Caterers, clubs and rental firms ask us for a gas grill cart that they can wheel out, cook on for a crowd, wash and put back in store.
We plan to sell 1,200 a year.

1. Cooking surface at least 1,000 x 450 mm, between 800 and 1,000 mm above the floor.
2. At least 28 kW from the main burners. At least six strips of the surface are set separately, each down to half heat or less.
3. Five hours at full heat on the gas it carries. Our customers use 20 lb propane cylinders: 310 mm across, 460 mm tall, foot ring 200 mm, collar 190 mm, 9 kg of gas, 17 kg full, Type 1 coupling. Burner supply is 2.74 kPa.
4. Lit from the front with a hand lighter, grates in place, with no battery or mains.
5. Controls can be gripped with bare hands at full heat.
6. Carries 400 N of food and pots on the cooking surface, including one 150 N pot anywhere, and 300 N of stores below.
7. Fat falls into at least 15 litres of water, which empties through a G 3/4 male outlet for our hose. Nobody should lift a full container.
8. With the cylinders off, it passes an 850 mm doorway, is at most 1,600 mm long and weighs at most 95 kg.
9. One person pushes it over paving and 10 mm door sills, and locks it by foot.
10. Stands on a 10 degree slope, facing any way, with full cylinders on.
11. Lives outdoors among salt, fat and detergent. Grates, burners and whatever catches the fat come out for washing with a screwdriver at most.
12. Works cost of no more than 1,100 dollars.

---

## What the loads and hours ask for

The cart weighs about 845 N. Two cylinders add 340 N, food 400 N, stores 300 N and a filled pan up to 200 N: about 2,085 N on four wheels. The cylinders stand behind, so the rear wheel and the rear caster take most, about 665 N each.

Full heat needs gas for hours, and the price allows few special tools at 1,200 carts a year. These two points settle most of the layout.

| Choice | Taken | Also weighed | Why it loses |
|---|---|---|---|
| Gas | two cylinders, each with its own manifold | one cylinder | 9 kg x 14 kWh/kg / 35 kW = 3.6 h |
| Heat | seven burners | six of the same | 6 x 4.6 = 27.6 kW, under 28 |
| Lighting | two pilot tubes under all burners | an igniter at each burner | seven sets of parts, against the price |
| Body | folded sheet that carries itself | tube frame with cladding | more cuts, welds and mass |
| Skin | 1.2 mm | 2 mm | the shelf's top alone goes from 6.6 to 11 kg |
| Rolling | two 356 mm wheels, two 125 mm casters | four casters | a 10 mm sill takes about 270 N at the leading end, against 150 N |

## Seven strips of heat

A 1.2 mm jet at 2.74 kPa passes 1.13 mm2 x 54 m/s x 0.8 = 49 cm3/s of propane, or about 4.6 kW gross, a little over the valve's listed 4.4 kW. Seven give 32 kW, at a pitch of 151.5 mm.

Each burner is a 25 mm tube with 324 mm2 of ports, so they run at 14 W/mm2. Two 17 mm holes admit primary air, 1.4 times the port area, and a sleeve trims it. The holes lie in front of the inner wall, in room air.

Over each burner stands a 2 mm steel V, 90 mm wide. It spreads the heat and keeps fat off the ports. It rests in slots and lifts out.

The valve has a 0.8 mm low-flame port in series with the jet. The two areas together pass 41% of full flow, about 1.9 kW.

## One flame lights all

A 30 mm hole in the control panel, under a swinging cover, leads to the closed ends of both pilot tubes. A lighter there lights them. Flame then runs from port to port under the burners, and a ring of small ports on each burner carries it up.

Each pilot burns about 1.35 kW, so the total is 35 kW. The right manifold feeds four burners and a pilot, 19.8 kW, within a 25 kW regulator. One regulator could not feed the whole grill.

## Hot steel beside fixed valves

- A burner is screwed down at its tail. It grows 446 mm x 17e-6 x 380 K = 2.9 mm forward along the valve's nose, which it overlaps by 7 mm.
- The firebox wall outgrows the right manifold by 623 mm x 17e-6 x 240 K = 2.5 mm. The manifold's outer end is fixed; its inner end floats 3 mm each way on a shoulder screw.
- Pilot tubes are fixed at the valve, and their tails slide in forks with 7 mm to spare. The longer one grows about 4 mm.

Knobs have a glass-filled nylon core inside a chromed zinc shell. The fingers hold the core through two windows. A red core marks a pilot.

## Fat into water

The grate ledges fall 5 degrees toward the fire. The inner walls and 45 degree end liners shed inside the pan's rim. The pan holds about 25 litres to the brim, so 15 litres leave 22 mm of freeboard for sliding.

It slides forward on runners. Guides hold its tail down, and their lips catch it about 314 mm out. Carried level, it passes under them. A latch on the front caster leg turns across the pan's lip: on a 10 degree slope the filled pan pulls with up to 200 N x 0.174 = 35 N.

The outlet goes down through the floor, flush inside. In the front wall it would hold back about 5.6 litres, and the lip would pass only a hose coupling under 34 mm across. Drawn forward, the pan brings the outlet clear of the shelf, so water that escapes while the hose goes on misses the stores. A brass cap on the stainless outlet avoids the seizing of two stainless threads.

## Legs, axle and cylinders

Four tapered folded legs are screwed to the firebox's end frames and tied by the shelf. On the level, the 16 mm axle sees 665 N x 33.6 mm = 22 Nm at the leg, or 56 MPa.

Each cylinder's foot ring stands on a rest behind the shelf. A hook slides down on the collar and is clamped by a wing nut. A stiffener takes the hooks' pull to the ends of the back panel.

The front rail stands 30 mm further out than the knobs and takes knocks first. The panel also has two headed studs for a clip-on shelf, and low channels run along the end tops.

## Materials and processes

Stainless 304 suits fat and detergent, and salt that is washed off, without a coating that could chip.

| Pieces | Material | Process | What it asks of the shape |
|---|---|---|---|
| Panels, walls, liners, pilot bracket, legs, shelf, pan | 304, 1.2 mm | laser, press brake, welding | inside radius equal to thickness; relieved corners |
| End frames, ribs, manifold brackets, radiants, pan latch | 304, 2 mm | laser, press brake | flanges long enough for the die |
| Caster tray, hooks, rests | 304, 3 mm | laser, press brake | 4 mm bends |
| Grates | 304 rod, 8 mm, on 6 mm cross rods | cut, resistance welded | straight rods, open crossings |
| Burners, pilot tubes | 304 tube | cut, pierced, end pressed shut; pilots bent | ports clear of bends and flats |
| Air shutters | 304, 0.8 mm | laser, wrapped on a multi-slide | an open sleeve |
| Manifolds | 304 square tube, 4 mm wall | drilled, taper tapped, welded | flat seats |
| Rail, handle | 304 tube, 25 mm | mandrel bent | one radius, 38 mm |
| Venturis, plugs, drain nipple | 304 bar | turned | stock bar |
| Axle, studs | 303 bar | sawn or turned | plain shapes |
| Drain cap | brass C360 | turned | thread relief |
| Hub caps | 304, 0.8 mm | spun, drilled | sloping wall |
| Knob shells and cores | zinc; PA6-GF30 | die cast and plated; moulded | even walls, draft |

Knobs earn their moulds: nine to a cart make 10,800 a year.

**Bought:** valves, regulators with hoses, flare fittings, wheels, total-lock casters with rubber treads, chain, gasket, knob springs, clinch nuts and screws.

## Order of assembly

1. Weld the firebox with its inner walls, liners, rails and end frames.
2. Screw the latch to the front caster leg. Screw on legs, shelf and caster tray; fit axle, wheels and handle.
3. Fit the valves to the manifolds, leak test, mount them, connect the hoses and leak test those joints. Fit the pilot tubes.
4. Hook both panels over the inner walls and screw them on. Push on the knobs.
5. Lower in the burners and screw down their tails. Test fire and set the air, while the shutters' screws can still be reached from above.
6. Lay in radiants and grates; slide in the pan and latch it.

## Check against the brief

| Need | Verdict |
|---|---|
| 1 Surface | size and height met: 1,150 x 530 mm over the rods against 1,000 x 450, 904 mm high against 800 to 1,000; cooking heat over 450 mm of depth to be measured (below) |
| 2 Heat, strips | seven strips, met; 32 kW and 41% low flame by calculation, to be tested by firing |
| 3 Five hours | met on gas content: the right cylinder lasts 126 / 19.8 = 6.4 h; not shown on draw: boiling off 1.4 kg/h takes about 0.15 kW through the wetted wall, which shrinks as the cylinder empties. Work out the fifth hour, mild and cold; if it starves, more cylinders must share the load |
| 4 Lighting | no electric part; to be tested |
| 5 Cool controls | to be tested |
| 6 Loads | met for the rods: at 8 mm they see about 49 MPa with the pot on nine of them at mid-span and the other food spread out, against a yield of about 110 at 300 degrees and 95 at the radiants' 450; 6 mm rods would save 6 kg but see 115; ledges and shelf to be load tested hot |
| 7 Fat and water | volume and draining met on the level: 25 litres to the brim against 15; the outlet lies flush in the pan's floor, so all but a film drains, and a hose coupling has free room below. Open: only the cap holds hot water back until the hose is on, so the outlet needs a valve |
| 8 Size, mass | size met: 767 mm wide with casters turned out, against 850, and 1,440 mm long, against 1,600; about 86 kg, to be weighed, as under a tenth is left to 95 |
| 9 Pushing, locking | to be tested: from rest at a sill, the empty cart's casters need about 270 N or a lift on the handle, and about 380 N with full cylinders; if one person can't manage, larger casters are needed |
| 10 Slope | about 12 degrees to tipping estimated, casters turned inward; that and the grip of the two locked casters to be tested. Uphill, these carry about 41% of the weight and need a friction of 0.174 / 0.41 = 0.42, too much to ask of nylon, so they have rubber treads, to be tested on wet paving too, where little may be to spare; if they slip, the wheels need brakes. Missed with water in the pan, which spills (below) |
| 11 Washing | met for what lifts out: one screw per burner, none for grates, radiants and pan. Missed by the welded walls and liners, which fat runs down: make them removable, or ask the buyer. Missed for salt by the zinc-plated casters, which must be stainless; the 420 clinch nuts and hook studs need a salt test |
| 12 Cost | not shown: parts and labour have to be costed against 1,100 dollars before release; folded sheet, two pilots and bought wheels and valves serve it |

Trade-offs I accept, save where a change or an open point is named:

- The filled pan misses the 10 degree slope: 15 litres spill over an end at 2.6 degrees (22 mm in 493). At 10 degrees they stand up to 118 mm deep in a corner, and a pan that deep could be filled with 55 litres. How to hold them, by depth or by baffles, has to be worked out.
- Off the cart, the pan can't stand flat: outlet and cap reach 41 mm below its floor.
- Cylinders have hooks and no strap. If a wing nut came off, one could fall, so a lock nut at the stud's end stops a loose one within 3 mm, and the hook stays over the collar. Test this over sills, with the wing nuts loose; if a hook jumps off, add a strap.
- The firebox has no expansion joints. Its inner walls outgrow the panels by up to 1,214 mm x 17e-6 x 240 K = 5 mm. Whether sheet and welds take that has to be worked out; if not, a joint must slide.
- The manifold thread has only the 4 mm wall, about four turns. That is the gauge length of R 1/8 and usual in a tapped manifold, but nothing is to spare: the leak test in step 3 must cover every joint.
- The left pilot has the highest port load, 1,350 W / 84 mm2 = 16 W/mm2. Watch it for lifting flames.
- Burner ports span 297 mm of the 530 mm depth, so the front and rear edges rely on the radiants. Measure whether 450 mm of depth gets cooking heat; if not, the port rows must be longer.

The model that follows doesn't have a pan that holds its water on the slope yet, nor an outlet valve, stainless casters, or inner walls and liners that come out. These hold up its release, for the brief and for safety, unless the buyer accepts the welded walls and liners.

design.py (build123d, millimetres) builds the pieces and their assembly, and ends with product, the parts list, where each made piece names the folder of its shop programs. Part 1 of 2:

FILE: design.py
"""Mobile 48-inch propane grill: seven burners and two pilot tubes in a stainless firebox, on a cart."""
from math import asin, cos, degrees, pi, radians, sin, tan

from build123d import *

# Sheet. A name that ends in _H is a height above the firebox's lower edge, one in _Z above the floor.
T, T2, T3, R3 = 1.2, 2, 3, 4                    # skins; frames; caster tray and cylinder holders, with their bend radius
CLEAR = {4: 4.5, 5: 5.5, 6: 6.6, 8: 9}          # clearance holes
CLINCH = {5: (6.4, 8.7, 2), 6: (8.7, 11, 4)}    # clinch nuts: shank, body, height
FIT = 0.4                                       # a side, where long folded pieces nest

# Firebox
X, Y, BOX_H, BOX_Z = 610, 293.5, 255, 653       # half width, half depth
RIM, RIM_LIP, WRAP = 25, 10, 30                 # a panel's top flange, its lip and its side flanges
SILL_X, SILL_DROP, SILL = 487, 3.5, 15
END_X, END_FOOT, END_TOP_Y = X - T - FIT, 34, Y - RIM - 0.5
LINER_X, FIN = 581, 8
CHUTE_H, CHUTE_RUN = 107, 101                   # the liners slope in over the pan
WALL_Y, SHED_H, SHED_X = 215, 182, 584          # the inner walls lean out above SHED_H, and shed fat toward the pan
LEDGE_Y, LEDGE_H, LEDGE_FALL = 253, 242, 5      # the grate ledges' inner edge; they fall toward the fire
UPSTAND_Y, UPSTAND_H = 272, 251                 # behind the panels' lips
WINDOW_W, WINDOW_L, WINDOW_RISE = 34, 46, 8     # cradles a burner's neck, and lets it tilt
WALL_END_H, WALL_FOOT_X, WALL_FOOT, WALL_TAB = 3.5, 572, 20, 20
PANEL_SCREW_Y, PANEL_SCREW_H = 17, (28, 204)
GUIDE_X, GUIDE_W, GUIDE_HIGH, GUIDE_FROM = 595.5, 21, 7, -126
DOME_HOLE_X = 432
STUD_X, STUD_H, STUD_D, STUD_L, STUD_CHAMFER = 571, 207, 12, 10, 0.7
STUD_NECK, STUD_THREAD, STUD_RELIEF = (8, 2, 5), 13, (4.6, 2)  # neck: diameter, from, to; M6
KNOB_H, PITCH, PILOT_X, STEM_HOLE = 113, 151.5, 537, 24  # the stems' holes let the panel lift over the upstand
BURNER_X = [PITCH * i for i in range(-3, 4)]
VALVE_X = [-PILOT_X, *BURNER_X, PILOT_X]
VENT_W, VENT_L, VENT_X, VENT_H = 7, 52, 38, 116.5
LIGHT_X, LIGHT_D, PIVOT_RISE, COVER_R, COVER_TIP = -PITCH / 2, 30, 32, 22, 6
TUBE_D, TUBE_WALL, STANDOFF = 25, 1.5, 57.5
TUBE_R = 38                                     # 1.5 diameters, for the mandrel bender
RAIL_X, RAIL_H, HANDLE_Y, HANDLE_H = 571, 37, 240, 202
PLUG_D, PLUG_L, PLUG_CHAMFER = 21.6, 16, 2.5    # the weld lies in the chamfer
BAR_T, BAR_W, BAR_L, BAR_HOLE = 4, 44, 228, 32  # behind the feet of rail and handle

# Grates
ROD_D, CROSS_D, ROD_L, ROD_CHAMFER, ROD_PITCH, CROSS_Y, OVERHANG = 8, 6, 530, 0.5, 18.75, 240, 7.5
SIDE_RODS, MIDDLE_RODS, SIDE_GRATE_X, SET_DOWN = 16, 30, 430.5, 0.04
TAB_W, TAB_L, TAB_HIGH, TAB_Y = 28, 10, 10, -230

# Burners, pilots and radiants
MOUTH_Y, NOSE_D = -245, 9.5                     # a burner sits 7 deep on its valve's nose, and can slide back 9; hot, it grows 3 forward
BURNER_D, BURNER_WALL, BURNER_L, TAIL, TAIL_HOLE = 25, 1, 446, 28, 10
AIR_D, AIR_AT, LOCK_AT = 17, 15, 42             # the air holes lie before the wall, the shutter's screw behind it, open from above
PORT_D, PORT_FROM, PORT_PITCH, PORTS, PORT_ANGLE = 2.4, 87, 9, 34, 30
CARRY_D, CARRY_ANGLES = 1.6, (-150, -120, -90, -60, 60, 90, 120, 150)   # ports that carry the pilot's flame up round a burner
VENTURI_D, VENTURI_AT, VENTURI_L, THROAT, THROAT_FROM, THROAT_TO, FLARE = 22.6, 26, 50, 14, 3, 14, 18.4
WELD_HOLE, WELD_AT = 6, 62                      # the venturi is plug welded from below
SHUTTER_T, SHUTTER_AT, SHUTTER_L, SHUTTER_GAP, SHUTTER_SET = 0.8, 1, 47, 90, -10
SHUTTER_SLOT = (80, 170)
SHUTTER_BANDS = [(SHUTTER_GAP / 2, 360 - SHUTTER_GAP / 2, 0, SHUTTER_L),     # sleeve, window and slot: degrees round, mm along
                 (180 - SHUTTER_GAP / 2, 180 + SHUTTER_GAP / 2, 4, 24),
                 (*SHUTTER_SLOT, LOCK_AT - SHUTTER_AT - CLEAR[4] / 2, LOCK_AT - SHUTTER_AT + CLEAR[4] / 2)]
PILOT_D, PILOT_WALL, PILOT_R, PILOT_Y, PILOT_DROP, PILOT_SLOPE = 12, 1, 24, -167, 20, 25
PILOT_GAP, PILOT_TAIL, PILOT_AIR, PILOT_AIR_AT = 7, 18, 7, (12, 23)     # a hot pilot tube grows 4 into the gap at its tail
PILOT_PORT, PILOT_PITCH, PILOT_SCREW_RISE = 1.2, 5, 18
LIGHTER_SLOT, LIGHTER_PORTS = 80, (45, 90, 135)  # the first port is repeated over the top of the tube, to face the lighter
RADIANT_W, RADIANT_SKIRT, RADIANT_RIDGE, RADIANT_H, FOOT = 90, 11, 35, 150, (8, 6)
SEAT_X, SEAT_W, SEAT_SLOT_Y = 515, 24, 13       # the rails that the radiants stand on
BURNER_RAIL_X, BURNER_RAIL_W = 480, 31

# Manifolds: valves and inlets screw into taper Rc 1/8 (ISO 7-1) with gas sealant, the hoses onto 3/8 SAE flares (5/8-18 UNF)
MANIFOLD, MANIFOLD_WALL, MANIFOLD_R, MANIFOLD_Y, MANIFOLD_END, INLET_X = 25, 4, 5, -264, 27, 545
VALVE_RISE, THREAD_IN, THREAD_OUT = 18, 6, 2.5  # thread is left outside, so that a valve is wrenched on until it points at its burner
BRACKET_W, BRACKET_HOLE, BRACKET_SLOT = 32, 16, (13.3, 7.3)
SHOULDER = (7, 2.5)                             # a manifold's inner end floats on it: the hot wall grows 2.5 more than the manifold
MANIFOLD_H = KNOB_H - VALVE_RISE - MANIFOLD / 2
FED = {-1: VALVE_X[:4], 1: VALVE_X[4:]}         # the valves on the left and right manifold
PIPE_D, PIPE_PITCH, FLARE_D, FLARE_PITCH = 9.728, 0.907, 15.875, 1.411
VALVE_TURN, VALVE_FULL, JET, PILOT_JET = 160, 90, 1.2, 0.65
KEYHOLE_X, KEYHOLE_H, KEYHOLE_D, KEYHOLE_DROP, REGULATOR_NECK = 480, 100, 52, 45, 14

# Knobs, on 8 mm D-stems
KNOB_R, KNOB_RING, KNOB_TOP, KNOB_GAP, SHELL, CORE = 29, 12, 35, 5, 1.8, 2.4
GRIP_HALF, GRIP_ANGLE, FLANK_ANGLE = 17.5, 16, 25
PEG_D, PEG_Y, PEG_FROM, PEG_TO, PEG_HEAD = 4, 14, 29, 33.4, (5.6, 0.8)
STEM_D, STEM_FLAT, SOCKET_FROM, SOCKET_LAND, SOCKET_TO = 8, 2.5, 14, 22, 30
SPRING_T, TIGHT, BARB, BOW_W = 0.4, 0.08, 0.35, 5
STEM_PLAY = 0.1                                 # the spring's sleeve slides on the stem, and only its bow grips
SOCKET_FIT = STEM_PLAY + 2 * SPRING_T

# Cart
LEG_X, LEG_Y, LEG_Z, LEG_TOP, LEG_FOOT = 604, 289, 157, 106, 60
LEG_SIDE, LEG_RETURN = 60, 45                   # the flanges' depth
LEG_SCREW_X, LEG_SCREW_H, SIDE_SCREW_Y = (529, 572), -38, 258
LATCH_X, LATCH_Z, LATCH_L, LATCH_W = 516, 576, 25, 14  # on the front caster leg, beside the pan's lip
FRAME_X, FRAME_Y, FRAME_DROP, FRAME_W = LEG_X - T, LEG_Y - T, 55, 95
RUNNER_X, RUNNER_W, RUNNER_FROM = 496, 24, -235
PAN_GUIDE_W, PAN_GUIDE_HIGH, PAN_GUIDE_FROM, PAN_CATCH, PAN_PLAY = 16, 22, -80, 5, 1.5
SHELF_DROP, SHELF_SCREW_Z, SHELF_SCREW_X = 38, 175, (510, 574)
SHELF_LIP, SHELF_LIP_X, RIB_DEEP, WELD_GAP = 12, 480, 33, 0.3
SHELF_Z, TRAY_X, TRAY_W = LEG_Z + SHELF_DROP, sum(SHELF_SCREW_X) / 2, 100
HOLDER_X, REST_W, REST_OUT, HOOK_W, HOOK_OUT = 240, 74, 74, 32, 62  # for 20 lb cylinders, 200 foot ring
CYLINDER_HIGH, HOOK_FINGER, HOOK_CHEEK = 457, 20, 40  # the collar is 190 across
HOOK_H = LEG_Z + T3 + CYLINDER_HIGH - BOX_Z
HOOK_TRAVEL, HOOK_STUD_H, HOOK_TAB_H, HOOK_TAB_W = (-8, 30), 17, 52, 8
HOOK_STUD_L, HOOK_STOP = 25, 18                 # a lock nut near the stud's end keeps a loose wing nut on
STIFFENER_X, STIFFENER_W, STIFFENER_H = 600, 40, (4, 28)
WHEEL_R, WHEEL_X, WHEEL_Y, HUB, HUB_SEAT, SPOKES, LUGS = 178, -571, 322, 25, 22, 7, 56
AXLE_D, AXLE_TAP, AXLE_DRILL, AXLE_PLAY, SPACER_D, SPACER_WALL = 16, 18, 24, 1, 20, 1.5
AXLE_Y, SPACER_L = WHEEL_Y + HUB_SEAT + AXLE_PLAY, WHEEL_Y - HUB - LEG_Y
HUBCAP_T, HUBCAP_R, HUBCAP_CUP, HUBCAP_HIGH, HUBCAP_BEND, HUBCAP_SCREW_R, HUBCAP_HOLE = 0.8, 38, 22, 14, 3, 31, 4
CASTER_X, CASTER_Y, CASTER_R, TREAD, CASTER_STEM, TRAIL, PEDAL_AT, PEDAL_TURN = 560, 252, 62.5, 12, 25, 39, (44, 132), 9

# Water pan. The drain's thread is G 3/4 (ISO 228).
PAN_X, PAN_FRONT, PAN_REAR, PAN_Z, PAN_HIGH, PAN_LIP, PAN_LIP_DROP = 494, -249, 235, 535, 55, 38, 16
PAN_BACK = 63                                   # the rear wall's height; it runs under the guides
DRAIN_Y, DRAIN_D, DRAIN_PITCH, DRAIN_BORE, DRAIN_CHAMFER = -220, 26.44, 1.814, 18, 1.2
SPIGOT, COLLAR, RELIEF, NIPPLE_L = (22, T), (28, 14), (23.5, 17), 28        # diameter, length; the spigot ends flush with the floor
CAP_D, CAP_AT, CAP_DEEP, CAP_L, CAP_GROOVE, CAP_NECK, BUTTON = 32, 16, 13.7, 16.7, (27, 3.15), (4.5, 6), (9, 2.5)
GASKET_D, GASKET_T = 26.5, 2
LINK, LINK_R, LINK_WIRE, CHAIN_HOLE = 11.5, 3.2, 1.4, (0, 45.4)
CHAIN = (0, -43, -13, 26, 50, 62, 69, 74, 78, 81, 83, 85)     # the way that each link hangs: 0 is forward, 90 up

UP = (Align.CENTER, Align.CENTER, Align.MIN)
DOWN = (Align.CENTER, Align.CENTER, Align.MAX)


def section(corners, t=T, r=None):
    """Folded sheet seen end on: one face runs through the corners, and the metal lies to its left."""
    points = [Vector(c) for c in corners]
    left = [(b - a).normalized().rotate(Axis.Z, 90) for a, b in zip(points, points[1:])]
    middle = [p + (m + n) * t / 2 / (1 + m.dot(n)) for p, m, n in zip(points, left[:1] + left, left + left[-1:])]
    with BuildSketch() as s:
        with BuildLine():
            FilletPolyline(middle, radius=(r or t) + t / 2)
        trace(line_width=t)
    return s.sketch


def fold(plane, corners, start, end, t=T, r=None):
    """Adds that section, from start to end along the plane's normal."""
    extrude(plane.offset(start) * section(corners, t, r), end - start, dir=plane.z_dir)


def pierce(plane, d, *points, reach=4):
    """Cuts holes through the sheet that lies at the plane."""
    with Locations(plane), Locations(*points):
        Cylinder(d / 2, 2 * reach, mode=Mode.SUBTRACT)


def turned(*profile):
    """A round piece about z, from its (radius, z) corners."""
    with BuildPart() as p:
        with BuildSketch(Plane.XZ):
            Polygon(*profile, align=None)
        revolve()
    return p.part


# ---- Firebox ----

def panel():
    """What the front and the back panel share. The face is at y = 0."""
    x = END_X - T - FIT
    with BuildPart() as p:
        fold(Plane.YZ, [(RIM, BOX_H - RIM_LIP), (RIM, BOX_H), (0, BOX_H), (0, 0)], -x, x)
        fold(Plane.YZ, [(0, SILL), (0, -SILL_DROP), (SILL, -SILL_DROP)], -SILL_X, SILL_X)
        fold(Plane.XY, [(-X, WRAP), (-X, 0), (X, 0), (X, WRAP)], 0, BOX_H - 2 * T)
        pierce(Plane.YZ, CLEAR[6], *[(PANEL_SCREW_Y, h) for h in PANEL_SCREW_H], reach=X)
    return p.part


def make_control_panel():
    with BuildPart() as p:
        add(panel())
        with BuildSketch(Plane.XZ):
            with Locations([(x, VENT_H) for x in BURNER_X]), GridLocations(2 * VENT_X, 0, 2, 1):
                SlotOverall(VENT_L, VENT_W, rotation=90)
        extrude(amount=-T, mode=Mode.SUBTRACT)
        pierce(Plane.XZ, STEM_HOLE, *[(x, KNOB_H) for x in VALVE_X])
        pierce(Plane.XZ, LIGHT_D, (LIGHT_X, KNOB_H))
        pierce(Plane.XZ, CLEAR[4], (LIGHT_X, KNOB_H + PIVOT_RISE))
        pierce(Plane.XZ, CLEAR[6], (-STUD_X, STUD_H), (STUD_X, STUD_H))
        pierce(Plane.XZ, CLEAR[8], (-RAIL_X, RAIL_H), (RAIL_X, RAIL_H))
    return p.part


def make_back_panel():
    with BuildPart() as p:
        add(panel())
        with BuildSketch(Plane.XZ):  # keyholes stow the regulators
            with Locations((-KEYHOLE_X, KEYHOLE_H), (KEYHOLE_X, KEYHOLE_H)):
                Circle(KEYHOLE_D / 2)
                with Locations((0, -KEYHOLE_DROP / 2 + 0.25)):
                    SlotCenterToCenter(KEYHOLE_DROP - 0.5, REGULATOR_NECK + 1, rotation=90)
            with Locations([(s * HOLDER_X, HOOK_TAB_H + sum(HOOK_TRAVEL) / 2) for s in (-1, 1)]):  # for the hooks' tabs
                RectangleRounded(HOOK_TAB_W + 0.6, HOOK_TRAVEL[1] - HOOK_TRAVEL[0] + 12, 1)
        extrude(amount=-T, mode=Mode.SUBTRACT)
        pierce(Plane.XZ, CLEAR[6], (-HOLDER_X, HOOK_STUD_H), (HOLDER_X, HOOK_STUD_H))
        pierce(Plane.XY.offset(BOX_H), 8, (-DOME_HOLE_X, RIM / 2), (DOME_HOLE_X, RIM / 2))
    return p.part


def make_back_stiffener():
    """Carries the cylinder hooks' pull to the ends of the back panel"""
    low, high = STIFFENER_H
    with BuildPart() as p:
        fold(Plane.YZ, [(-STIFFENER_W, low), (0, low), (0, high)], -STIFFENER_X, STIFFENER_X, T2)
        pierce(Plane.XZ, 6, (-HOLDER_X, HOOK_STUD_H), (HOLDER_X, HOOK_STUD_H))  # clinch studs
    return p.part


def make_end_wall(handle):
    with BuildPart() as p:
        fold(Plane.XZ, [(-END_FOOT, 0), (0, 0), (0, BOX_H - 2 * T)], 2 * T - Y, Y - 2 * T)
        fold(Plane.XZ, [(0, BOX_H / 2), (0, BOX_H), (LINER_X - END_X, BOX_H)], -END_TOP_Y, END_TOP_Y)
        pierce(Plane.YZ, CLINCH[6][0], *[(s * (Y - PANEL_SCREW_Y), h) for s in (-1, 1) for h in PANEL_SCREW_H])
        if handle:
            pierce(Plane.YZ, CLEAR[8], (-HANDLE_Y, HANDLE_H), (HANDLE_Y, HANDLE_H))
    return p.part


def ledge_height(y):
    return LEDGE_H + (y - LEDGE_Y) * tan(radians(LEDGE_FALL))


def make_rear_wall():
    """The fire's side is at y = 0. The grates lie on the ledge, and the foot stands on the end frames."""
    x, back = END_X - T, UPSTAND_Y - WALL_Y
    with BuildPart() as p:
        fold(Plane.YZ, [(back, UPSTAND_H), (back, ledge_height(UPSTAND_Y)), (LEDGE_Y - WALL_Y, LEDGE_H), (0, SHED_H), (0, SILL)], -SHED_X, SHED_X)
        fold(Plane.YZ, [(0, SILL), (0, 0), (WALL_FOOT, 0)], -WALL_FOOT_X, WALL_FOOT_X)
        with Locations((0, 0, WALL_END_H)):
            Box(2 * (x - 2 * T), T, SHED_H - 2 * T - WALL_END_H, align=(Align.CENTER, Align.MIN, Align.MIN))
        fold(Plane.XY, [(x, -WALL_TAB), (x, T), (-x, T), (-x, -WALL_TAB)], WALL_END_H + 2 * T, SHED_H - 2 * T)
    return p.part


def manifold_ends(side):
    return FED[side][0] - MANIFOLD_END, FED[side][-1] + MANIFOLD_END


BRACKETS = [(x, way) for side in FED for x, way in zip(manifold_ends(side), (-1, 1))]
BRACKET_SCREW_X = [x + way * BRACKET_HOLE for x, way in BRACKETS]
FIXED_X, FLOATING_X = BRACKET_SCREW_X[::3], BRACKET_SCREW_X[1:3]


def make_front_wall():
    with BuildPart() as p:
        add(make_rear_wall(), rotation=(0, 0, 180))
        with BuildSketch(Plane.XZ):
            with Locations([(x, KNOB_H + WINDOW_RISE) for x in BURNER_X]):
                SlotOverall(WINDOW_L, WINDOW_W, rotation=90)
            with Locations((LIGHT_X, KNOB_H)):
                SlotOverall(LIGHTER_SLOT, LIGHT_D)
        extrude(amount=T, mode=Mode.SUBTRACT)
        pierce(Plane.XZ, PILOT_D + 6, (-PILOT_X, KNOB_H), (PILOT_X, KNOB_H))
        pierce(Plane.XZ, CLINCH[5][0], *[(s * PILOT_X, KNOB_H + PILOT_SCREW_RISE) for s in (-1, 1)])
        pierce(Plane.XZ, CLINCH[6][0], *[(x, MANIFOLD_H) for x in FIXED_X])
        pierce(Plane.XZ, CLEAR[5], *[(x, MANIFOLD_H) for x in FLOATING_X])
    return p.part


def handed(part, side):
    """The right-hand piece as it is, or its mirror image for the left."""
    return part if side > 0 else part.mirror(Plane.YZ)


def make_liner(side):
    edge = [(WALL_Y, SHED_H), (LEDGE_Y, LEDGE_H), (END_TOP_Y, ledge_height(END_TOP_Y)), (END_TOP_Y, BOX_H + FIN)]
    with BuildPart() as p:
        fold(Plane.XZ, [(-CHUTE_RUN, CHUTE_H - CHUTE_RUN), (0, CHUTE_H), (0, SHED_H)], -WALL_Y, WALL_Y)
        with BuildSketch(Plane.YZ) as s:
            Polygon(*edge, *[(-y, h) for y, h in reversed(edge)], align=None)
            fillet(s.vertices().group_by(Axis.Y)[-1], 3)
        extrude(amount=-T)
    return handed(p.part, side)


def make_dome_guide():
    w = GUIDE_W / 2
    with BuildPart() as p:
        fold(Plane.XZ, [(w, 0), (w, GUIDE_HIGH), (-w, GUIDE_HIGH), (-w, 0)], -END_TOP_Y, -GUIDE_FROM)
    return p.part


def make_end_frame(side):
    """Takes two legs on its flanges, and one end of the pan on its runner"""
    web, floor = RUNNER_X - FRAME_X, PAN_Z - BOX_Z
    with BuildPart() as p:
        fold(Plane.XZ, [(0, -FRAME_DROP), (0, 0), (-FRAME_W, 0)], 2 * T2 - FRAME_Y, FRAME_Y - 2 * T2, T2)
        fold(Plane.YZ, [(FRAME_Y, -FRAME_DROP), (FRAME_Y, 0), (-FRAME_Y, 0), (-FRAME_Y, -FRAME_DROP)], -FRAME_W, -2 * T2, T2)
        fold(Plane.XZ, [(-FRAME_W / 2, 0), (web, 0), (web, floor), (web - RUNNER_W, floor)], T2 - PAN_REAR, -RUNNER_FROM, T2)
        fold(Plane.XY, [(web - RUNNER_W, PAN_REAR), (web, PAN_REAR), (web, 0)], floor + 10, floor + 45, T2)  # the pan's stop
        pierce(Plane.XZ, CLINCH[6][0], *[(x - FRAME_X, LEG_SCREW_H) for x in LEG_SCREW_X], reach=Y)
        pierce(Plane.YZ, CLINCH[6][0], (-SIDE_SCREW_Y, LEG_SCREW_H), (SIDE_SCREW_Y, LEG_SCREW_H))
        pierce(Plane.XY, 26, (INLET_X - FRAME_X, MANIFOLD_Y))
    return handed(p.part, side)


def make_pan_guide():
    """Holds the drawn pan's tail down, and its lip catches the pan's rear wall; only a pan that is carried level passes under it.
    Both ends are alike, so that it serves either side"""
    y = (PAN_REAR + T2 - PAN_GUIDE_FROM) / 2
    with BuildPart() as p:
        fold(Plane.XZ, [(-PAN_GUIDE_W, 0), (0, 0), (0, PAN_GUIDE_HIGH)], 2 * T2 - y, y - 2 * T2, T2)
        fold(Plane.YZ, [(-y, -PAN_CATCH), (-y, 0), (y, 0), (y, -PAN_CATCH)], -PAN_GUIDE_W, -2 * T2, T2)
    return p.part

def make_frame_rib():
    """Ties an end frame's leg flanges to the inner walls, so that the cart cannot rack"""
    with BuildPart() as p:
        with BuildSketch(Plane.YZ) as s:
            Rectangle(2 * (FRAME_Y - T2 - WELD_GAP), FRAME_DROP - T2, align=(Align.CENTER, Align.MAX))
            chamfer(s.vertices().group_by(Axis.Y)[-1], T2)
        extrude(amount=T2 / 2, both=True)
    return p.part


def make_radiant_rail():
    with BuildPart() as p:
        fold(Plane.YZ, [(0, 18), (0, -T), (SEAT_W, -T)], -SEAT_X, SEAT_X)
        with BuildSketch():
            with Locations([(x, SEAT_SLOT_Y) for x in BURNER_X]), GridLocations(RADIANT_W - T2, 0, 2, 1):
                Rectangle(T2 + 1.5, FOOT[0] + 5)
            with Locations([(x, SEAT_W) for x in BURNER_X]):  # the burners lift out through these notches
                RectangleRounded(44, 36, 4)
        extrude(amount=-T, mode=Mode.SUBTRACT)
    return p.part


TAIL_SCREW_Y = MOUTH_Y + T + BURNER_L - TAIL_HOLE


def make_burner_rail():
    with BuildPart() as p:
        fold(Plane.YZ, [(0, -20), (0, 0), (-BURNER_RAIL_W, 0)], -BURNER_RAIL_X, BURNER_RAIL_X)
        pierce(Plane.XY, CLINCH[5][0], *[(x, TAIL_SCREW_Y - WALL_Y) for x in BURNER_X])
    return p.part

def make_pilot_bracket():
    """Two forks, in which the pilot tubes' flat tails slide as they grow"""
    w, y = PILOT_GAP + PILOT_TAIL / 2 + 1, WALL_Y + PILOT_Y
    with BuildPart() as p:
        fold(Plane.XZ, [(-w, 8), (-w, -9), (w, -9), (w, 8)], -y - 9, -4)
        fold(Plane.YZ, [(20, T - 9), (0, T - 9), (0, -27)], 4 - w, w - 4)
        with Locations((0, y, -PILOT_WALL)):
            Box(2 * w, 21, 2 * PILOT_WALL + 1, align=UP, mode=Mode.SUBTRACT)
    return p.part


def make_cylinder_hook():
    """Slides down on a cylinder's collar, finger inside and cheeks outside, and is clamped there. Its tab keeps it upright"""
    w, cheek_h, (down, up) = HOOK_W / 2, HOOK_H - 16, HOOK_TRAVEL
    with BuildPart() as p:
        fold(Plane.YZ, [(0, HOOK_TAB_H - 8), (0, HOOK_H), (HOOK_OUT, HOOK_H), (HOOK_OUT, HOOK_H - HOOK_FINGER)], -w, w, T3, R3)
        fillet(p.edges().filter_by(Axis.Y).group_by(Axis.Z)[0], 6)
        fold(Plane.YZ, [(-13, HOOK_TAB_H), (0, HOOK_TAB_H), (0, 0)], -HOOK_TAB_W / 2, HOOK_TAB_W / 2, T3, R3)
        fold(Plane.XZ, [(-HOOK_CHEEK, cheek_h), (-HOOK_CHEEK, HOOK_H), (HOOK_CHEEK, HOOK_H), (HOOK_CHEEK, cheek_h)], 8 - HOOK_OUT, 32 - HOOK_OUT, T3, R3)
        with Locations((0, HOOK_OUT + 2, cheek_h)), GridLocations(2 * HOOK_CHEEK + T3, 0, 2, 1):
            Box(T3, 10, 9, align=(Align.CENTER, Align.MAX, Align.MIN))
        with BuildSketch(Plane.XZ):
            with Locations((0, HOOK_STUD_H - (down + up) / 2)):
                SlotOverall(up - down + 6, CLEAR[6], rotation=90)
        extrude(amount=-T3, mode=Mode.SUBTRACT)
    return p.part


def make_lighting_cover():
    lean = degrees(asin((COVER_R - COVER_TIP) / PIVOT_RISE))
    flank = PIVOT_RISE * cos(radians(lean))
    with BuildPart() as p:
        with BuildSketch():
            with BuildLine():
                edge = PolarLine(Vector(COVER_TIP, 0).rotate(Axis.Z, lean), flank, lean - 90)
                other = mirror(edge, Plane.YZ).edge()
                ThreePointArc(edge @ 0, (0, COVER_TIP), other @ 0)
                ThreePointArc(edge @ 1, (0, -PIVOT_RISE - COVER_R), other @ 1)
            make_face()
        extrude(amount=T)
        fold(Plane.XZ.rotated((0, 0, lean)), [(0, 0), (COVER_TIP + 2 * T, 0), (COVER_TIP + 2 * T, 5.5)], 4, flank)
        mirror(about=Plane.YZ)
        pierce(Plane.XY, 6.3, (0, 0))
    return p.part


def make_stud():
    """Takes the keyhole of a clip-on shelf."""
    r, neck, (low, high), root, c = STUD_D / 2, STUD_NECK[0] / 2, STUD_NECK[1:], STUD_RELIEF[0] / 2, STUD_CHAMFER
    return turned((0, -STUD_THREAD), (3 - c, -STUD_THREAD), (3, c - STUD_THREAD), (3, -STUD_RELIEF[1]), (root, -STUD_RELIEF[1]), (root, 0), (r, 0),
                  (r, low), (neck, low), (neck, high), (r, high), (r, STUD_L - c), (r - c, STUD_L), (0, STUD_L))


def make_bow(half):
    """The front rail or the push handle."""
    with BuildPart() as p:
        with BuildLine(Plane.XZ):
            FilletPolyline((-half, 0), (-half, STANDOFF), (half, STANDOFF), (half, 0), radius=TUBE_R)
        with BuildSketch(Plane((-half, 0, 0))):
            Circle(TUBE_D / 2)
            Circle(TUBE_D / 2 - TUBE_WALL, mode=Mode.SUBTRACT)
        sweep()
    return p.part


def make_tube_plug():  # M8
    with BuildPart() as p:
        Cylinder(PLUG_D / 2, PLUG_L, align=UP)
        chamfer(p.edges().filter_by(GeomType.CIRCLE).sort_by(Axis.Z)[0], PLUG_CHAMFER)
        Hole(4)
    return p.part


def make_backing_bar():
    """Spreads a tube foot's moment over the height of the sheet"""
    with BuildPart() as p:
        with BuildSketch():
            with Locations((0, BAR_L / 2 - BAR_HOLE)):
                RectangleRounded(BAR_W, BAR_L, 5)
        extrude(amount=BAR_T)
        Hole(CLEAR[8] / 2)
        with Locations((0, STUD_H - RAIL_H)):
            Hole(CLEAR[6] / 2)
    return p.part


# ---- Grates and radiants ----

def cross_length(rods):
    return (rods - 1) * ROD_PITCH + 2 * OVERHANG


def make_rod(length, d):
    with BuildPart() as p:
        Cylinder(d / 2, length)
        chamfer(p.edges().filter_by(GeomType.CIRCLE), ROD_CHAMFER)
    return p.part


def make_lift_tab():
    w = TAB_W / 2
    with BuildPart() as p:
        fold(Plane.XZ, [(w, T - TAB_HIGH), (w, T), (-w, T), (-w, T - TAB_HIGH)], -TAB_L / 2, TAB_L / 2)
    return p.part


def make_radiant():
    w, foot_y = RADIANT_W / 2, WALL_Y - SEAT_SLOT_Y
    half = foot_y + FOOT[0] / 2 + 4
    with BuildPart() as p:
        fold(Plane.XZ, [(w, 0), (w, RADIANT_SKIRT), (0, RADIANT_RIDGE), (-w, RADIANT_SKIRT), (-w, 0)], -half, half, T2)
        with GridLocations(RADIANT_W - T2, 2 * foot_y, 2, 2):  # feet in the rails' slots
            Box(T2, *FOOT, align=DOWN)
    return p.part


# ---- Gas train ----

def pressed_end(d, wall, flat):
    """A tube's end pressed shut: round at z = 0, flat from 1.2 d on."""
    width = pi * (d - wall) / 2 + wall
    with BuildPart() as p:
        with BuildSketch():
            Circle(d / 2)
        with BuildSketch(Plane.XY.offset(1.2 * d)) as end:
            SlotOverall(width, 2 * wall)
        loft()
        extrude(end.sketch, flat)
        with BuildSketch():
            Circle(d / 2 - wall)
        with BuildSketch(Plane.XY.offset(1.2 * d)):
            SlotOverall(width - 2 * wall, 0.1)
        loft(mode=Mode.SUBTRACT)
    return p.part


def make_burner():
    """Along z from its mouth, y up."""
    r, barrel = BURNER_D / 2, BURNER_L - TAIL - 1.2 * BURNER_D
    with BuildPart() as p:
        Cylinder(r, barrel, align=UP)
        Hole(r - BURNER_WALL)
        pierce(Plane.YZ, AIR_D, (0, AIR_AT), reach=BURNER_D)
        pierce(Plane.XZ.offset(-r), CLEAR[4], (0, LOCK_AT))
        for turn in (-PORT_ANGLE, PORT_ANGLE):
            pierce(Plane.XZ.rotated((0, 0, turn)).offset(-r), PORT_D, *[(0, PORT_FROM + i * PORT_PITCH) for i in range(PORTS)])
        for turn in CARRY_ANGLES:
            pierce(Plane.XZ.rotated((0, 0, turn)).offset(-r), CARRY_D, (0, PORT_FROM))
        pierce(Plane.XZ.offset(r), WELD_HOLE, (0, WELD_AT))
        with Locations((0, 0, barrel)):
            add(pressed_end(BURNER_D, BURNER_WALL, TAIL))
        pierce(Plane.XZ, CLEAR[5], (0, BURNER_L - TAIL_HOLE))
    return p.part


def make_burner_mouth():
    """Centres the burner on the valve's nose, along which it slides as it heats."""
    with BuildPart() as p:
        Cylinder(BURNER_D / 2, T, align=DOWN)
        Hole(NOSE_D / 2 + 0.25)
    return p.part


def make_venturi():
    r, throat = VENTURI_D / 2, THROAT / 2
    with BuildPart() as p:
        add(turned((r, 0), (r, VENTURI_L), (FLARE / 2, VENTURI_L), (throat, THROAT_TO), (throat, THROAT_FROM), (throat + THROAT_FROM, 0)))
        pierce(Plane.XZ.offset(-r), 4, (0, LOCK_AT - VENTURI_AT), reach=r)  # M4
    return p.part


def make_air_shutter():
    """An open sleeve: its gap and its window lie over the burner's two air holes."""
    with BuildPart() as p:
        for i, (start, end, low, high) in enumerate(SHUTTER_BANDS):
            with BuildSketch(Plane.XZ.rotated((0, 0, start))):
                with Locations((BURNER_D / 2, low)):
                    Rectangle(SHUTTER_T, high - low, align=Align.MIN)
            revolve(revolution_arc=end - start, mode=Mode.SUBTRACT if i else Mode.ADD)
    return p.part


def pilot_reach(side):
    return PILOT_X - side * LIGHT_X - PILOT_GAP


def pilot_ports(side):
    """Each port's distance from the closed end."""
    return range(PILOT_TAIL + 20, int(pilot_reach(side)) - 65, PILOT_PITCH)


def make_pilot_tube(side):
    """Runs back from its valve, then dips and crosses under the burners, which lift out above it."""
    y, reach = PILOT_Y - MOUTH_Y, pilot_reach(side)
    barrel_end = (PILOT_TAIL + 1.2 * PILOT_D - reach, y, -PILOT_DROP)
    with BuildPart() as p:
        with BuildLine():
            FilletPolyline((0, 0, 0), (0, y, 0), (-PILOT_DROP / tan(radians(PILOT_SLOPE)), y, -PILOT_DROP), barrel_end, radius=PILOT_R)
        with BuildSketch(Plane.XZ):
            Circle(PILOT_D / 2)
            Circle(PILOT_D / 2 - PILOT_WALL, mode=Mode.SUBTRACT)
        sweep()
        pierce(Plane.XY, PILOT_AIR, *[(0, at) for at in PILOT_AIR_AT], reach=PILOT_D)
        pierce(Plane.XZ.offset(-y - PILOT_D / 2), PILOT_PORT, *[(s - reach, -PILOT_DROP) for s in pilot_ports(side)])
        for turn in LIGHTER_PORTS:
            pierce(Plane((pilot_ports(side)[0] - reach, y, -PILOT_DROP), z_dir=Vector(0, 1, 0).rotate(Axis.X, turn)).offset(PILOT_D / 2), PILOT_PORT, (0, 0))
        with Locations(Plane(barrel_end, (0, -1, 0), (-1, 0, 0))):
            add(pressed_end(PILOT_D, PILOT_WALL, PILOT_TAIL))
    return handed(p.part, side)


def make_pilot_flange():
    """Welded on a pilot tube: its one fixed point, close behind the valve."""
    with BuildPart() as p:
        with BuildSketch():
            SlotCenterPoint((0, PILOT_SCREW_RISE / 2), (0, 0), 2 * PILOT_D)
        extrude(amount=T2)
        pierce(Plane.XY, PILOT_D + 0.2, (0, 0))
        pierce(Plane.XY, CLEAR[6], (0, PILOT_SCREW_RISE))  # large, so that the mouth finds the nose
    return p.part


def make_manifold(side):
    start, end = manifold_ends(side)
    with BuildPart() as p:
        with BuildSketch(Plane.YZ.offset(start)):
            RectangleRounded(MANIFOLD, MANIFOLD, MANIFOLD_R)
            offset(amount=-MANIFOLD_WALL, mode=Mode.SUBTRACT)
        extrude(amount=end - start)
        pierce(Plane.XY.offset(MANIFOLD / 2), PIPE_D, *[(x, 0) for x in FED[side]])
        pierce(Plane.XY.offset(-MANIFOLD / 2), PIPE_D, (side * INLET_X, 0))
    return p.part


def make_manifold_bracket():
    """Welded all round over a manifold's end, which it closes."""
    wall = -WALL_Y - T - MANIFOLD_Y
    with BuildPart() as p:
        fold(Plane.XY, [(BRACKET_HOLE + 12, wall), (0, wall), (0, -BRACKET_W / 2)], -BRACKET_W / 2, BRACKET_W / 2, T2)
        with BuildSketch(Plane.XZ.offset(-wall)):
            with Locations((BRACKET_HOLE, 0)):
                SlotOverall(*BRACKET_SLOT)
        extrude(amount=T2, mode=Mode.SUBTRACT)
    return p.part


# ---- Knobs ----

def knob_form(inset):
    """A knob's round outside, or the surface that lies so far under it."""
    r, top = KNOB_R - inset, KNOB_TOP - inset
    with BuildPart() as p:
        with BuildSketch(Plane.XZ) as s:
            with BuildLine():
                Polyline((0, top), (0, 0), (r, 0), (r - 0.6, KNOB_RING), (r - 3, top - 2.5))
                TangentArc((0, top), (r - 3, top - 2.5), tangent=(1, 0))
            make_face()
            fillet(s.vertices().group_by(Axis.Y)[-2], max(3 - inset, 1))
        revolve()
    return p.part


def flank(side, height, lean):
    """The plane through one edge of the wedge-shaped grip at that height; it faces out and leans from upright."""
    out = Vector(side, 0).rotate(Axis.Z, -side * GRIP_ANGLE)
    return Plane(out * GRIP_HALF + Vector(0, 0, height), z_dir=out * cos(radians(lean)) + Vector(0, 0, sin(radians(lean))))


def core_form(inset):
    with BuildPart() as p:
        add(knob_form(SHELL + 0.1 + inset))
        for side in (-1, 1):
            split(bisect_by=flank(side, KNOB_TOP - 4, FLANK_ANGLE).offset(-inset), keep=Keep.BOTTOM)
        if inset:
            fillet(p.faces().filter_by(GeomType.PLANE).sort_by(Axis.Z)[1:].edges(), 0.8)
    return p.part


def make_knob_shell(staked=True):
    """A ring with a wedge-shaped bridge; the fingers hold the cool core through its two windows."""
    with BuildPart() as p:
        add(knob_form(0))
        add(knob_form(SHELL), mode=Mode.SUBTRACT)
        for side in (-1, 1):
            with BuildPart(mode=Mode.SUBTRACT):
                with Locations((0, 0, KNOB_RING)):
                    Box(80, 80, KNOB_TOP, align=UP)
                split(bisect_by=flank(side, KNOB_TOP, 2))
        with Locations((0, -PEG_Y, PEG_FROM), (0, PEG_Y, PEG_FROM)):  # pegs, spun over inside the core
            Cylinder(PEG_D / 2, PEG_TO - PEG_FROM, align=UP)
            d = PEG_HEAD[0] if staked else PEG_D
            Cylinder(d / 2, PEG_HEAD[1] * (PEG_HEAD[0] / d) ** 2, align=DOWN)
        with BuildSketch(Plane.XY.offset(KNOB_TOP - 2.3)):  # the pointer
            Polygon((-1.5, 17), (1.5, 17), (0, 22), align=None)
        extrude(amount=2, mode=Mode.SUBTRACT)
    return p.part


def stem_section(fit=0):
    with BuildSketch() as s:
        Circle((STEM_D + fit) / 2)
        split(bisect_by=Plane.XZ.offset(STEM_FLAT + fit / 2), keep=Keep.BOTTOM)
    return s.sketch


def make_knob_core():
    with BuildPart() as p:
        add(core_form(0))
        add(core_form(CORE), mode=Mode.SUBTRACT)
        with BuildSketch(Plane.YZ) as s:  # the stem's socket
            Polygon((0, SOCKET_FROM), (6.4, SOCKET_FROM), (6.8, SOCKET_TO + 0.6), (9, SOCKET_TO + 0.6), (0, SOCKET_TO + 2), align=None)
            fillet(s.vertices().sort_by(Axis.X)[-2], 1.5)
        revolve()
        with Locations((0, -PEG_Y, PEG_FROM), (0, PEG_Y, PEG_FROM)):  # flat seats for the pegs' heads
            Cone(PEG_D - 0.4, PEG_D, 2, align=UP)
            Hole(PEG_D / 2 + 0.1)
        land = Pos(0, 0, SOCKET_LAND) * stem_section(SOCKET_FIT)
        extrude(land, SOCKET_TO - SOCKET_LAND, dir=(0, 0, 1), mode=Mode.SUBTRACT)
        loft([land, Pos(0, 0, SOCKET_FROM) * stem_section(SOCKET_FIT + 2 * TIGHT)], mode=Mode.SUBTRACT)  # draft
    return p.part


# ---- Cart ----

def make_leg(hand, axle):
    """A tapered channel with its outer corner on the z axis."""
    high = BOX_Z - LEG_Z
    lean = Vector(LEG_FOOT - LEG_TOP, 0, high).normalized()
    inset = 2 * T / lean.Z
    with BuildPart() as p:
        with BuildSketch(Plane.XZ):
            Polygon((-10, 0), (-10, high), (inset - LEG_TOP, high), (inset - LEG_FOOT, 0), align=None)
        extrude(amount=-T)
        fold(Plane.XY, [(-20, 0), (0, 0), (0, LEG_SIDE)], 0, high)
        fold(Plane((-LEG_FOOT, 0, 0), (lean.Z, 0, -lean.X), lean), [(0, LEG_RETURN), (0, 0), (20, 0)], SHELF_DROP + 3, high - 1)
        pierce(Plane.XZ, CLEAR[6], *[(x - LEG_X, high + LEG_SCREW_H) for x in LEG_SCREW_X])
        pierce(Plane.YZ, CLEAR[6], *[(LEG_Y - SIDE_SCREW_Y, z) for z in (SHELF_SCREW_Z - LEG_Z, high + LEG_SCREW_H)])
        if axle:
            pierce(Plane.XZ, AXLE_D + 0.3, (-WHEEL_X - LEG_X, WHEEL_R - LEG_Z))
        else:
            pierce(Plane.XZ, CLEAR[6], (SHELF_SCREW_X[1] - LEG_X, SHELF_SCREW_Z - LEG_Z))
            if hand > 0:  # the front one carries the pan's latch
                pierce(Plane.XZ, CLINCH[6][0], (LATCH_X - LEG_X, LATCH_Z - LEG_Z))
    return handed(p.part, hand)


def make_shelf():
    x, y, screws = FRAME_X, FRAME_Y, SHELF_SCREW_Z - SHELF_Z
    with BuildPart() as p:
        fold(Plane.YZ, [(y - SHELF_LIP, -SHELF_DROP), (y, -SHELF_DROP), (y, 0), (0, 0)], -SHELF_LIP_X, SHELF_LIP_X)
        fold(Plane.YZ, [(y, -SHELF_DROP), (y, 0), (0, 0)], SHELF_LIP_X + 2 * T, x - 2 * T)
        fold(Plane.YZ, [(y, 3 * T - SHELF_DROP), (y, 0), (0, 0)], 0, x - 2 * T)
        mirror(about=Plane.YZ)
        mirror(about=Plane.XZ)
        fold(Plane.XZ, [(x, -SHELF_DROP), (x, 0), (-x, 0), (-x, -SHELF_DROP)], 2 * T - y, y - 2 * T)
        pierce(Plane.XZ.offset(y), CLEAR[8], (-HOLDER_X, screws), (HOLDER_X, screws))
        pierce(Plane.XZ, CLEAR[6], *[(at, screws) for at in SHELF_SCREW_X], reach=Y)
        pierce(Plane.XZ, AXLE_D + 1.5, (WHEEL_X, WHEEL_R - SHELF_Z), reach=Y)  # the legs locate the axle
        pierce(Plane.YZ, CLINCH[6][0], (-SIDE_SCREW_Y, screws), (SIDE_SCREW_Y, screws), reach=X)
    return p.part


def make_shelf_rib():
    """Its web is welded to the shelf's flanges, and takes a cylinder rest's moment"""
    y = FRAME_Y - T - WELD_GAP
    with BuildPart() as p:
        fold(Plane.XZ, [(10, -RIB_DEEP), (10, 0), (-10, 0)], 2 * T2 - y, y - 2 * T2, T2)
        with Locations((10 - T2 / 2, 0, -RIB_DEEP)):
            Box(T2, 2 * y, RIB_DEEP - 3 * T2, align=UP)
    return p.part


def make_caster_tray():
    w, y, corner = TRAY_W / 2, FRAME_Y - T - FIT, T3 + R3
    with BuildPart() as p:
        fold(Plane.YZ, [(-y, 32), (-y, 0), (y, 0), (y, 32)], corner - w, w - corner, T3, R3)
        fold(Plane.XZ, [(-w, 25), (-w, 0), (w, 0), (w, 25)], corner - y, y - corner, T3, R3)
        pierce(Plane.XZ, CLINCH[6][0], *[(x - TRAY_X, SHELF_SCREW_Z - LEG_Z) for x in SHELF_SCREW_X], reach=Y)
        pierce(Plane.XY, 12.5, (CASTER_X - TRAY_X, -CASTER_Y), (CASTER_X - TRAY_X, CASTER_Y))
    return p.part


def make_cylinder_rest():
    """Its lip stands inside a cylinder's foot ring, and its cheeks outside."""
    cheek = REST_W / 2 + T3 + R3
    with BuildPart() as p:
        fold(Plane.YZ, [(0, 32), (0, 0), (REST_OUT, 0), (REST_OUT, 20)], -REST_W / 2, REST_W / 2, T3, R3)
        chamfer(p.edges().filter_by(Axis.Y).group_by(Axis.Y)[-1].group_by(Axis.Z)[-1], 5)
        fold(Plane.XZ, [(-cheek, 17), (-cheek, 0), (cheek, 0), (cheek, 17)], 16 - REST_OUT, -12, T3, R3)
        with Locations((0, 0, 17)), GridLocations(2 * cheek - T3, 0, 2, 1):  # the cheeks reach back, and are welded to the shelf
            Box(T3, 12, 7, align=(Align.CENTER, Align.MIN, Align.MAX))
    return p.part


def make_axle():  # M8 in both ends
    thread, floor, point = AXLE_Y - AXLE_TAP, AXLE_Y - AXLE_DRILL + 2, AXLE_Y - AXLE_DRILL
    with BuildPart() as p:
        add(turned((0, 0), (AXLE_D / 2, 0), (AXLE_D / 2, AXLE_Y), (4, AXLE_Y), (4, thread), (3.4, thread), (3.4, floor), (0, point)))
        mirror(about=Plane.XY)
    return p.part


def make_spacer():
    with BuildPart() as p:
        Cylinder(SPACER_D / 2, SPACER_L, align=UP)
        Hole(SPACER_D / 2 - SPACER_WALL)
    return p.part

def hub_cap_section():
    return section([(0, HUBCAP_HIGH), (HUBCAP_CUP - 1, HUBCAP_HIGH), (HUBCAP_CUP + 1, 0), (HUBCAP_R, 0)], HUBCAP_T, HUBCAP_BEND)


def make_hub_cap():
    with BuildPart() as p:
        with BuildSketch(Plane.XZ):
            add(hub_cap_section())
        revolve()
        with PolarLocations(HUBCAP_SCREW_R, SPOKES, 180 / SPOKES):
            Hole(HUBCAP_HOLE / 2)
    return p.part

# ---- Water pan ----

def make_pan():
    """Floor, long walls and front lip in one; the origin is under the middle of the front wall."""
    depth = PAN_REAR - PAN_FRONT
    lip = [(T - PAN_LIP, PAN_HIGH - PAN_LIP_DROP), (T - PAN_LIP, PAN_HIGH - T), (0, PAN_HIGH - T)]
    with BuildPart() as p:
        fold(Plane.YZ, [*lip, (0, 0), (depth, 0), (depth, PAN_BACK)], T - PAN_X, PAN_X - T)
        pierce(Plane.XY, SPIGOT[0] + 0.2, (0, DRAIN_Y - PAN_FRONT))
        pierce(Plane.XZ.offset(PAN_LIP), 4.5, CHAIN_HOLE)
    return p.part


def make_pan_latch():
    """Hangs clear of the pan, or is turned across its lip to keep it shut"""
    with BuildPart() as p:
        with BuildSketch():
            SlotCenterPoint((0, -LATCH_L / 2), (0, 0), LATCH_W)
        extrude(amount=T2)
        pierce(Plane.XY, CLEAR[6], (0, 0))
    return p.part


def make_pan_end():
    with BuildPart() as p:
        with BuildSketch() as s:
            Rectangle(PAN_REAR - PAN_FRONT, PAN_HIGH, align=Align.MIN)
            fillet(s.vertices(), 2 * T)
        extrude(amount=T)
    return p.part


def make_drain_nipple():
    bore, spigot, collar, relief, r = DRAIN_BORE / 2, SPIGOT[0] / 2, COLLAR[0] / 2, RELIEF[0] / 2, DRAIN_D / 2
    return turned((bore, -SPIGOT[1]), (spigot, -SPIGOT[1]), (spigot, 0), (collar, 0), (collar, COLLAR[1]), (relief, COLLAR[1]),
                  (relief, RELIEF[1]), (r, RELIEF[1]), (r, NIPPLE_L - DRAIN_CHAMFER), (r - DRAIN_CHAMFER, NIPPLE_L), (bore, NIPPLE_L))


def make_drain_cap():
    """Knurled; the gasket sits in the thread's relief, and the chain on the neck."""
    r, groove, neck, button = CAP_D / 2, CAP_GROOVE[0] / 2, CAP_NECK[0] / 2, BUTTON[0] / 2
    under, top = CAP_L + CAP_NECK[1], CAP_L + CAP_NECK[1] + BUTTON[1]
    return turned((0, CAP_DEEP), (groove, CAP_DEEP), (groove, CAP_DEEP - CAP_GROOVE[1]), (DRAIN_D / 2, CAP_DEEP - CAP_GROOVE[1]), (DRAIN_D / 2, 0),
                  (r, 0), (r, CAP_L - 1), (r - 1, CAP_L), (neck, CAP_L), (neck, under), (button, under), (button, top - 0.5), (button - 0.5, top), (0, top))


# ---- Bought parts ----

def make_washer(bore, d, t):
    with BuildPart() as p:
        Cylinder(d / 2, t, align=UP)
        Hole(bore / 2)
    return p.part


def hexagon(flats, start, end):
    with BuildPart() as p:
        with BuildSketch(Plane.XY.offset(start)):
            RegularPolygon(flats / 2, 6, major_radius=False)
        extrude(amount=end - start)
    return p.part


def make_pan_screw(d, length, head, high, shoulder=None):
    """With a slot across the recess."""
    with BuildPart() as p:
        Cylinder(head / 2, high, align=UP)
        fillet(p.edges().sort_by(Axis.Z)[-1], high * 0.55)
        with Locations((0, 0, high)):
            Box(head, d / 5, high / 3, align=DOWN, mode=Mode.SUBTRACT)
            Box(d / 5, d, high / 3, align=DOWN, mode=Mode.SUBTRACT)
        Cylinder(d / 2, length, align=DOWN)
        if shoulder:
            Cylinder(shoulder[0] / 2, shoulder[1], align=DOWN)
    return p.part


def make_bolt(length):
    with BuildPart() as p:
        add(hexagon(13, 0, 5.3))
        Cylinder(4, length, align=DOWN)
    return p.part


def make_nut(d, flats, high, collar=None):
    with BuildPart() as p:
        add(hexagon(flats, 0, high))
        if collar:
            Cylinder(0.44 * flats, collar, align=UP)
        Hole(d / 2)
    return p.part


def make_wing_nut():
    with BuildPart() as p:
        Cone(6, 4.8, 7.8, align=UP)
        with BuildSketch(Plane.XZ):
            Polygon((4, 2.8), (7, 2.8), (15, 10.5), (15, 13.8), (10, 15.6), (4, 7.8), align=None)
            mirror(about=Plane.YZ)
        extrude(amount=1.2, both=True)
        Hole(3)
    return p.part


def make_clinch_nut(d):
    shank, body, high = CLINCH[d]
    return turned((d / 2, -0.9), (shank / 2, -0.9), (shank / 2, 0), (body / 2, 0), (body / 2, high), (d / 2, high))


def make_valve_body(jet):
    """The stem points along z and the inlet down along -y; the orifice is in the nose."""
    with BuildPart() as p:
        add(turned((0, -26), (NOSE_D / 2 - 1, -26), (NOSE_D / 2, -25), (NOSE_D / 2, -12), (10, -12), (10, 20), (0, 20)))
        with Locations(Plane.XZ):
            Cylinder(7, VALVE_RISE - THREAD_OUT, align=UP)
            Cylinder(PIPE_D / 2, VALVE_RISE + THREAD_IN, align=UP)
            Cylinder(2.5, VALVE_RISE + THREAD_IN, align=UP, mode=Mode.SUBTRACT)
        add(turned((0, -26), (jet / 2, -26), (jet / 2, -24), (2, -23), (2, -8), (6.02, -8), (6.02, 17), (4.1, 17), (4.1, 20), (0, 20)), mode=Mode.SUBTRACT)
        with BuildSketch(Plane.XZ):  # the stop pin's track
            with Locations((0, 14)):
                Rectangle(8.5, 3.4, align=(Align.MIN, Align.CENTER))
        revolve(revolution_arc=VALVE_TURN + 20, mode=Mode.SUBTRACT)
    return p.part


KNOB_AT = Y + KNOB_GAP + MANIFOLD_Y


def make_valve_plug():
    with BuildPart() as p:
        add(turned((2, -7.95), (6, -7.95), (6, 16.95), (STEM_D / 2, 16.95), (STEM_D / 2, KNOB_AT), (0, KNOB_AT), (0, 3), (2, 3)))
        extrude(Pos(0, 0, KNOB_AT) * stem_section(), SOCKET_TO, dir=(0, 0, 1))
        for turn, d in ((VALVE_FULL, 5), (VALVE_TURN, 0.8)):  # full and low flame; the low port is open before the full one shuts
            with Locations(Plane.XZ.rotated((0, 0, -turn))):
                Cylinder(d / 2, 7, align=UP, mode=Mode.SUBTRACT)
        with BuildSketch(Plane.XZ):
            with Locations((5, 14)):
                Rectangle(3.2, 3, align=(Align.MIN, Align.CENTER))
        revolve(revolution_arc=20)
    return p.part


def make_knob_spring():
    """A split D-shaped sleeve that springs open in the knob: two barbs bite there, and a bow presses on the stem's flat."""
    with BuildPart() as p:
        with BuildSketch(Plane.XY.offset(SOCKET_FROM)):
            add(stem_section(SOCKET_FIT + TIGHT))
            add(stem_section(STEM_PLAY), mode=Mode.SUBTRACT)
            Rectangle(1, STEM_D, align=(Align.CENTER, Align.MIN), mode=Mode.SUBTRACT)
        extrude(amount=SOCKET_TO - SOCKET_FROM)
        with BuildSketch(Plane.XZ):
            r = (STEM_D + SOCKET_FIT) / 2
            Polygon((r - 0.2, SOCKET_LAND + 2), (r + BARB, SOCKET_LAND + 2), (r - 0.2, SOCKET_LAND + 6), align=None)
            mirror(about=Plane.YZ)
        extrude(amount=1, both=True)
        with BuildSketch(Plane.YZ):
            flat = STEM_FLAT + STEM_PLAY / 2
            Polygon((-flat, SOCKET_LAND - 6), (BARB - STEM_FLAT, SOCKET_LAND), (-flat, SOCKET_LAND + 6), align=None)
        extrude(amount=BOW_W / 2, both=True)
    return p.part


def make_inlet_fitting():
    with BuildPart() as p:
        add(turned((0, -THREAD_IN - THREAD_OUT), (PIPE_D / 2, -THREAD_IN - THREAD_OUT), (PIPE_D / 2, 7), (FLARE_D / 2, 7), (FLARE_D / 2, 19), (6.5, 19), (3.5, 22), (0, 22)))
        add(hexagon(17, 0, 7))
        Hole(2.75)
    return p.part


def make_hose_end():
    with BuildPart() as p:
        add(turned((0, 9), (6, 9), (6, 46), (9, 46), (9, 82), (0, 82)))
        add(hexagon(19, 9, 28))
        add(turned((0, 9), (FLARE_D / 2, 9), (FLARE_D / 2, 19.5), (6, 19.5), (3.5, 22), (3.5, 82), (0, 82)), mode=Mode.SUBTRACT)
    return p.part


def make_regulator():
    """Type 1 coupling nut (1-5/16 Acme) below z = 0, both stages above, the hose's ferrule along -y."""
    neck = REGULATOR_NECK / 2
    with BuildPart() as p:
        add(turned((0, -30), (24, -30), (24, -T - 0.5), (neck, -T - 0.5), (neck, 0.5), (16, 0.5), (16, 18), (32, 22), (32, 34), (14, 44), (0, 44)))
        with Locations(Plane.XZ), Locations((0, 28)):
            Cylinder(9, 70, align=UP)
        with Locations((0, 0, -30)):
            Cylinder(16.7, 20, align=UP, mode=Mode.SUBTRACT)
    return p.part


def make_wheel():
    rim = WHEEL_R - 41
    with BuildPart() as p:
        add(turned((rim, -14), (rim + 11, -18), (rim + 11, 18), (rim, 14)))
        with BuildSketch() as web:
            Circle(rim + 1)
            with BuildSketch(mode=Mode.SUBTRACT) as windows:
                Circle(rim)
                with PolarLocations(0, SPOKES):
                    Polygon((0, -21), (rim + 2, -10), (rim + 2, 10), (0, 21), align=None, mode=Mode.SUBTRACT)
                fillet(windows.vertices(), 9)
        extrude(web.sketch, 7, both=True)
        with BuildSketch():  # two ribs on each spoke
            with PolarLocations(0, SPOKES):
                for s in (-1, 1):
                    Polygon((35, s * 8), (rim + 4, s * 1), (rim + 4, s * 5), (35, s * 12), align=None)
        extrude(amount=14, both=True)
        Cylinder(HUBCAP_R + 4, 2 * HUB)
        Hole(AXLE_D / 2 + 0.1)
        with Locations((0, 0, HUB)):
            Cylinder(17, HUB - HUB_SEAT, align=DOWN, mode=Mode.SUBTRACT)
            with PolarLocations(HUBCAP_SCREW_R, SPOKES, 180 / SPOKES):
                Cylinder(1.4, 11, align=DOWN, mode=Mode.SUBTRACT)
    return p.part


def make_tyre():
    with BuildPart() as p:
        with BuildSketch(Plane.XZ) as s:
            with Locations((WHEEL_R - 15, 0)):
                Rectangle(30, 44)
            fillet(s.vertices().group_by(Axis.X)[-1], 13)
            chamfer(s.vertices().group_by(Axis.X)[0], 4)
            with Locations((WHEEL_R, 0)), GridLocations(0, 10, 1, 3):
                Rectangle(6, 2, mode=Mode.SUBTRACT)
        revolve()
        for z, wide, deep, half_step in ((-23, 12, 10, 0), (-9.5, 9, 3, 1), (0.5, 9, 3, 0), (11, 12, 10, 1)):  # four rows of lugs
            with BuildSketch(Plane.XY.offset(z)):
                with PolarLocations(WHEEL_R, LUGS, half_step * 180 / LUGS):
                    Rectangle(2 * deep - 1, 7)
            extrude(amount=wide, mode=Mode.SUBTRACT)
    return p.part
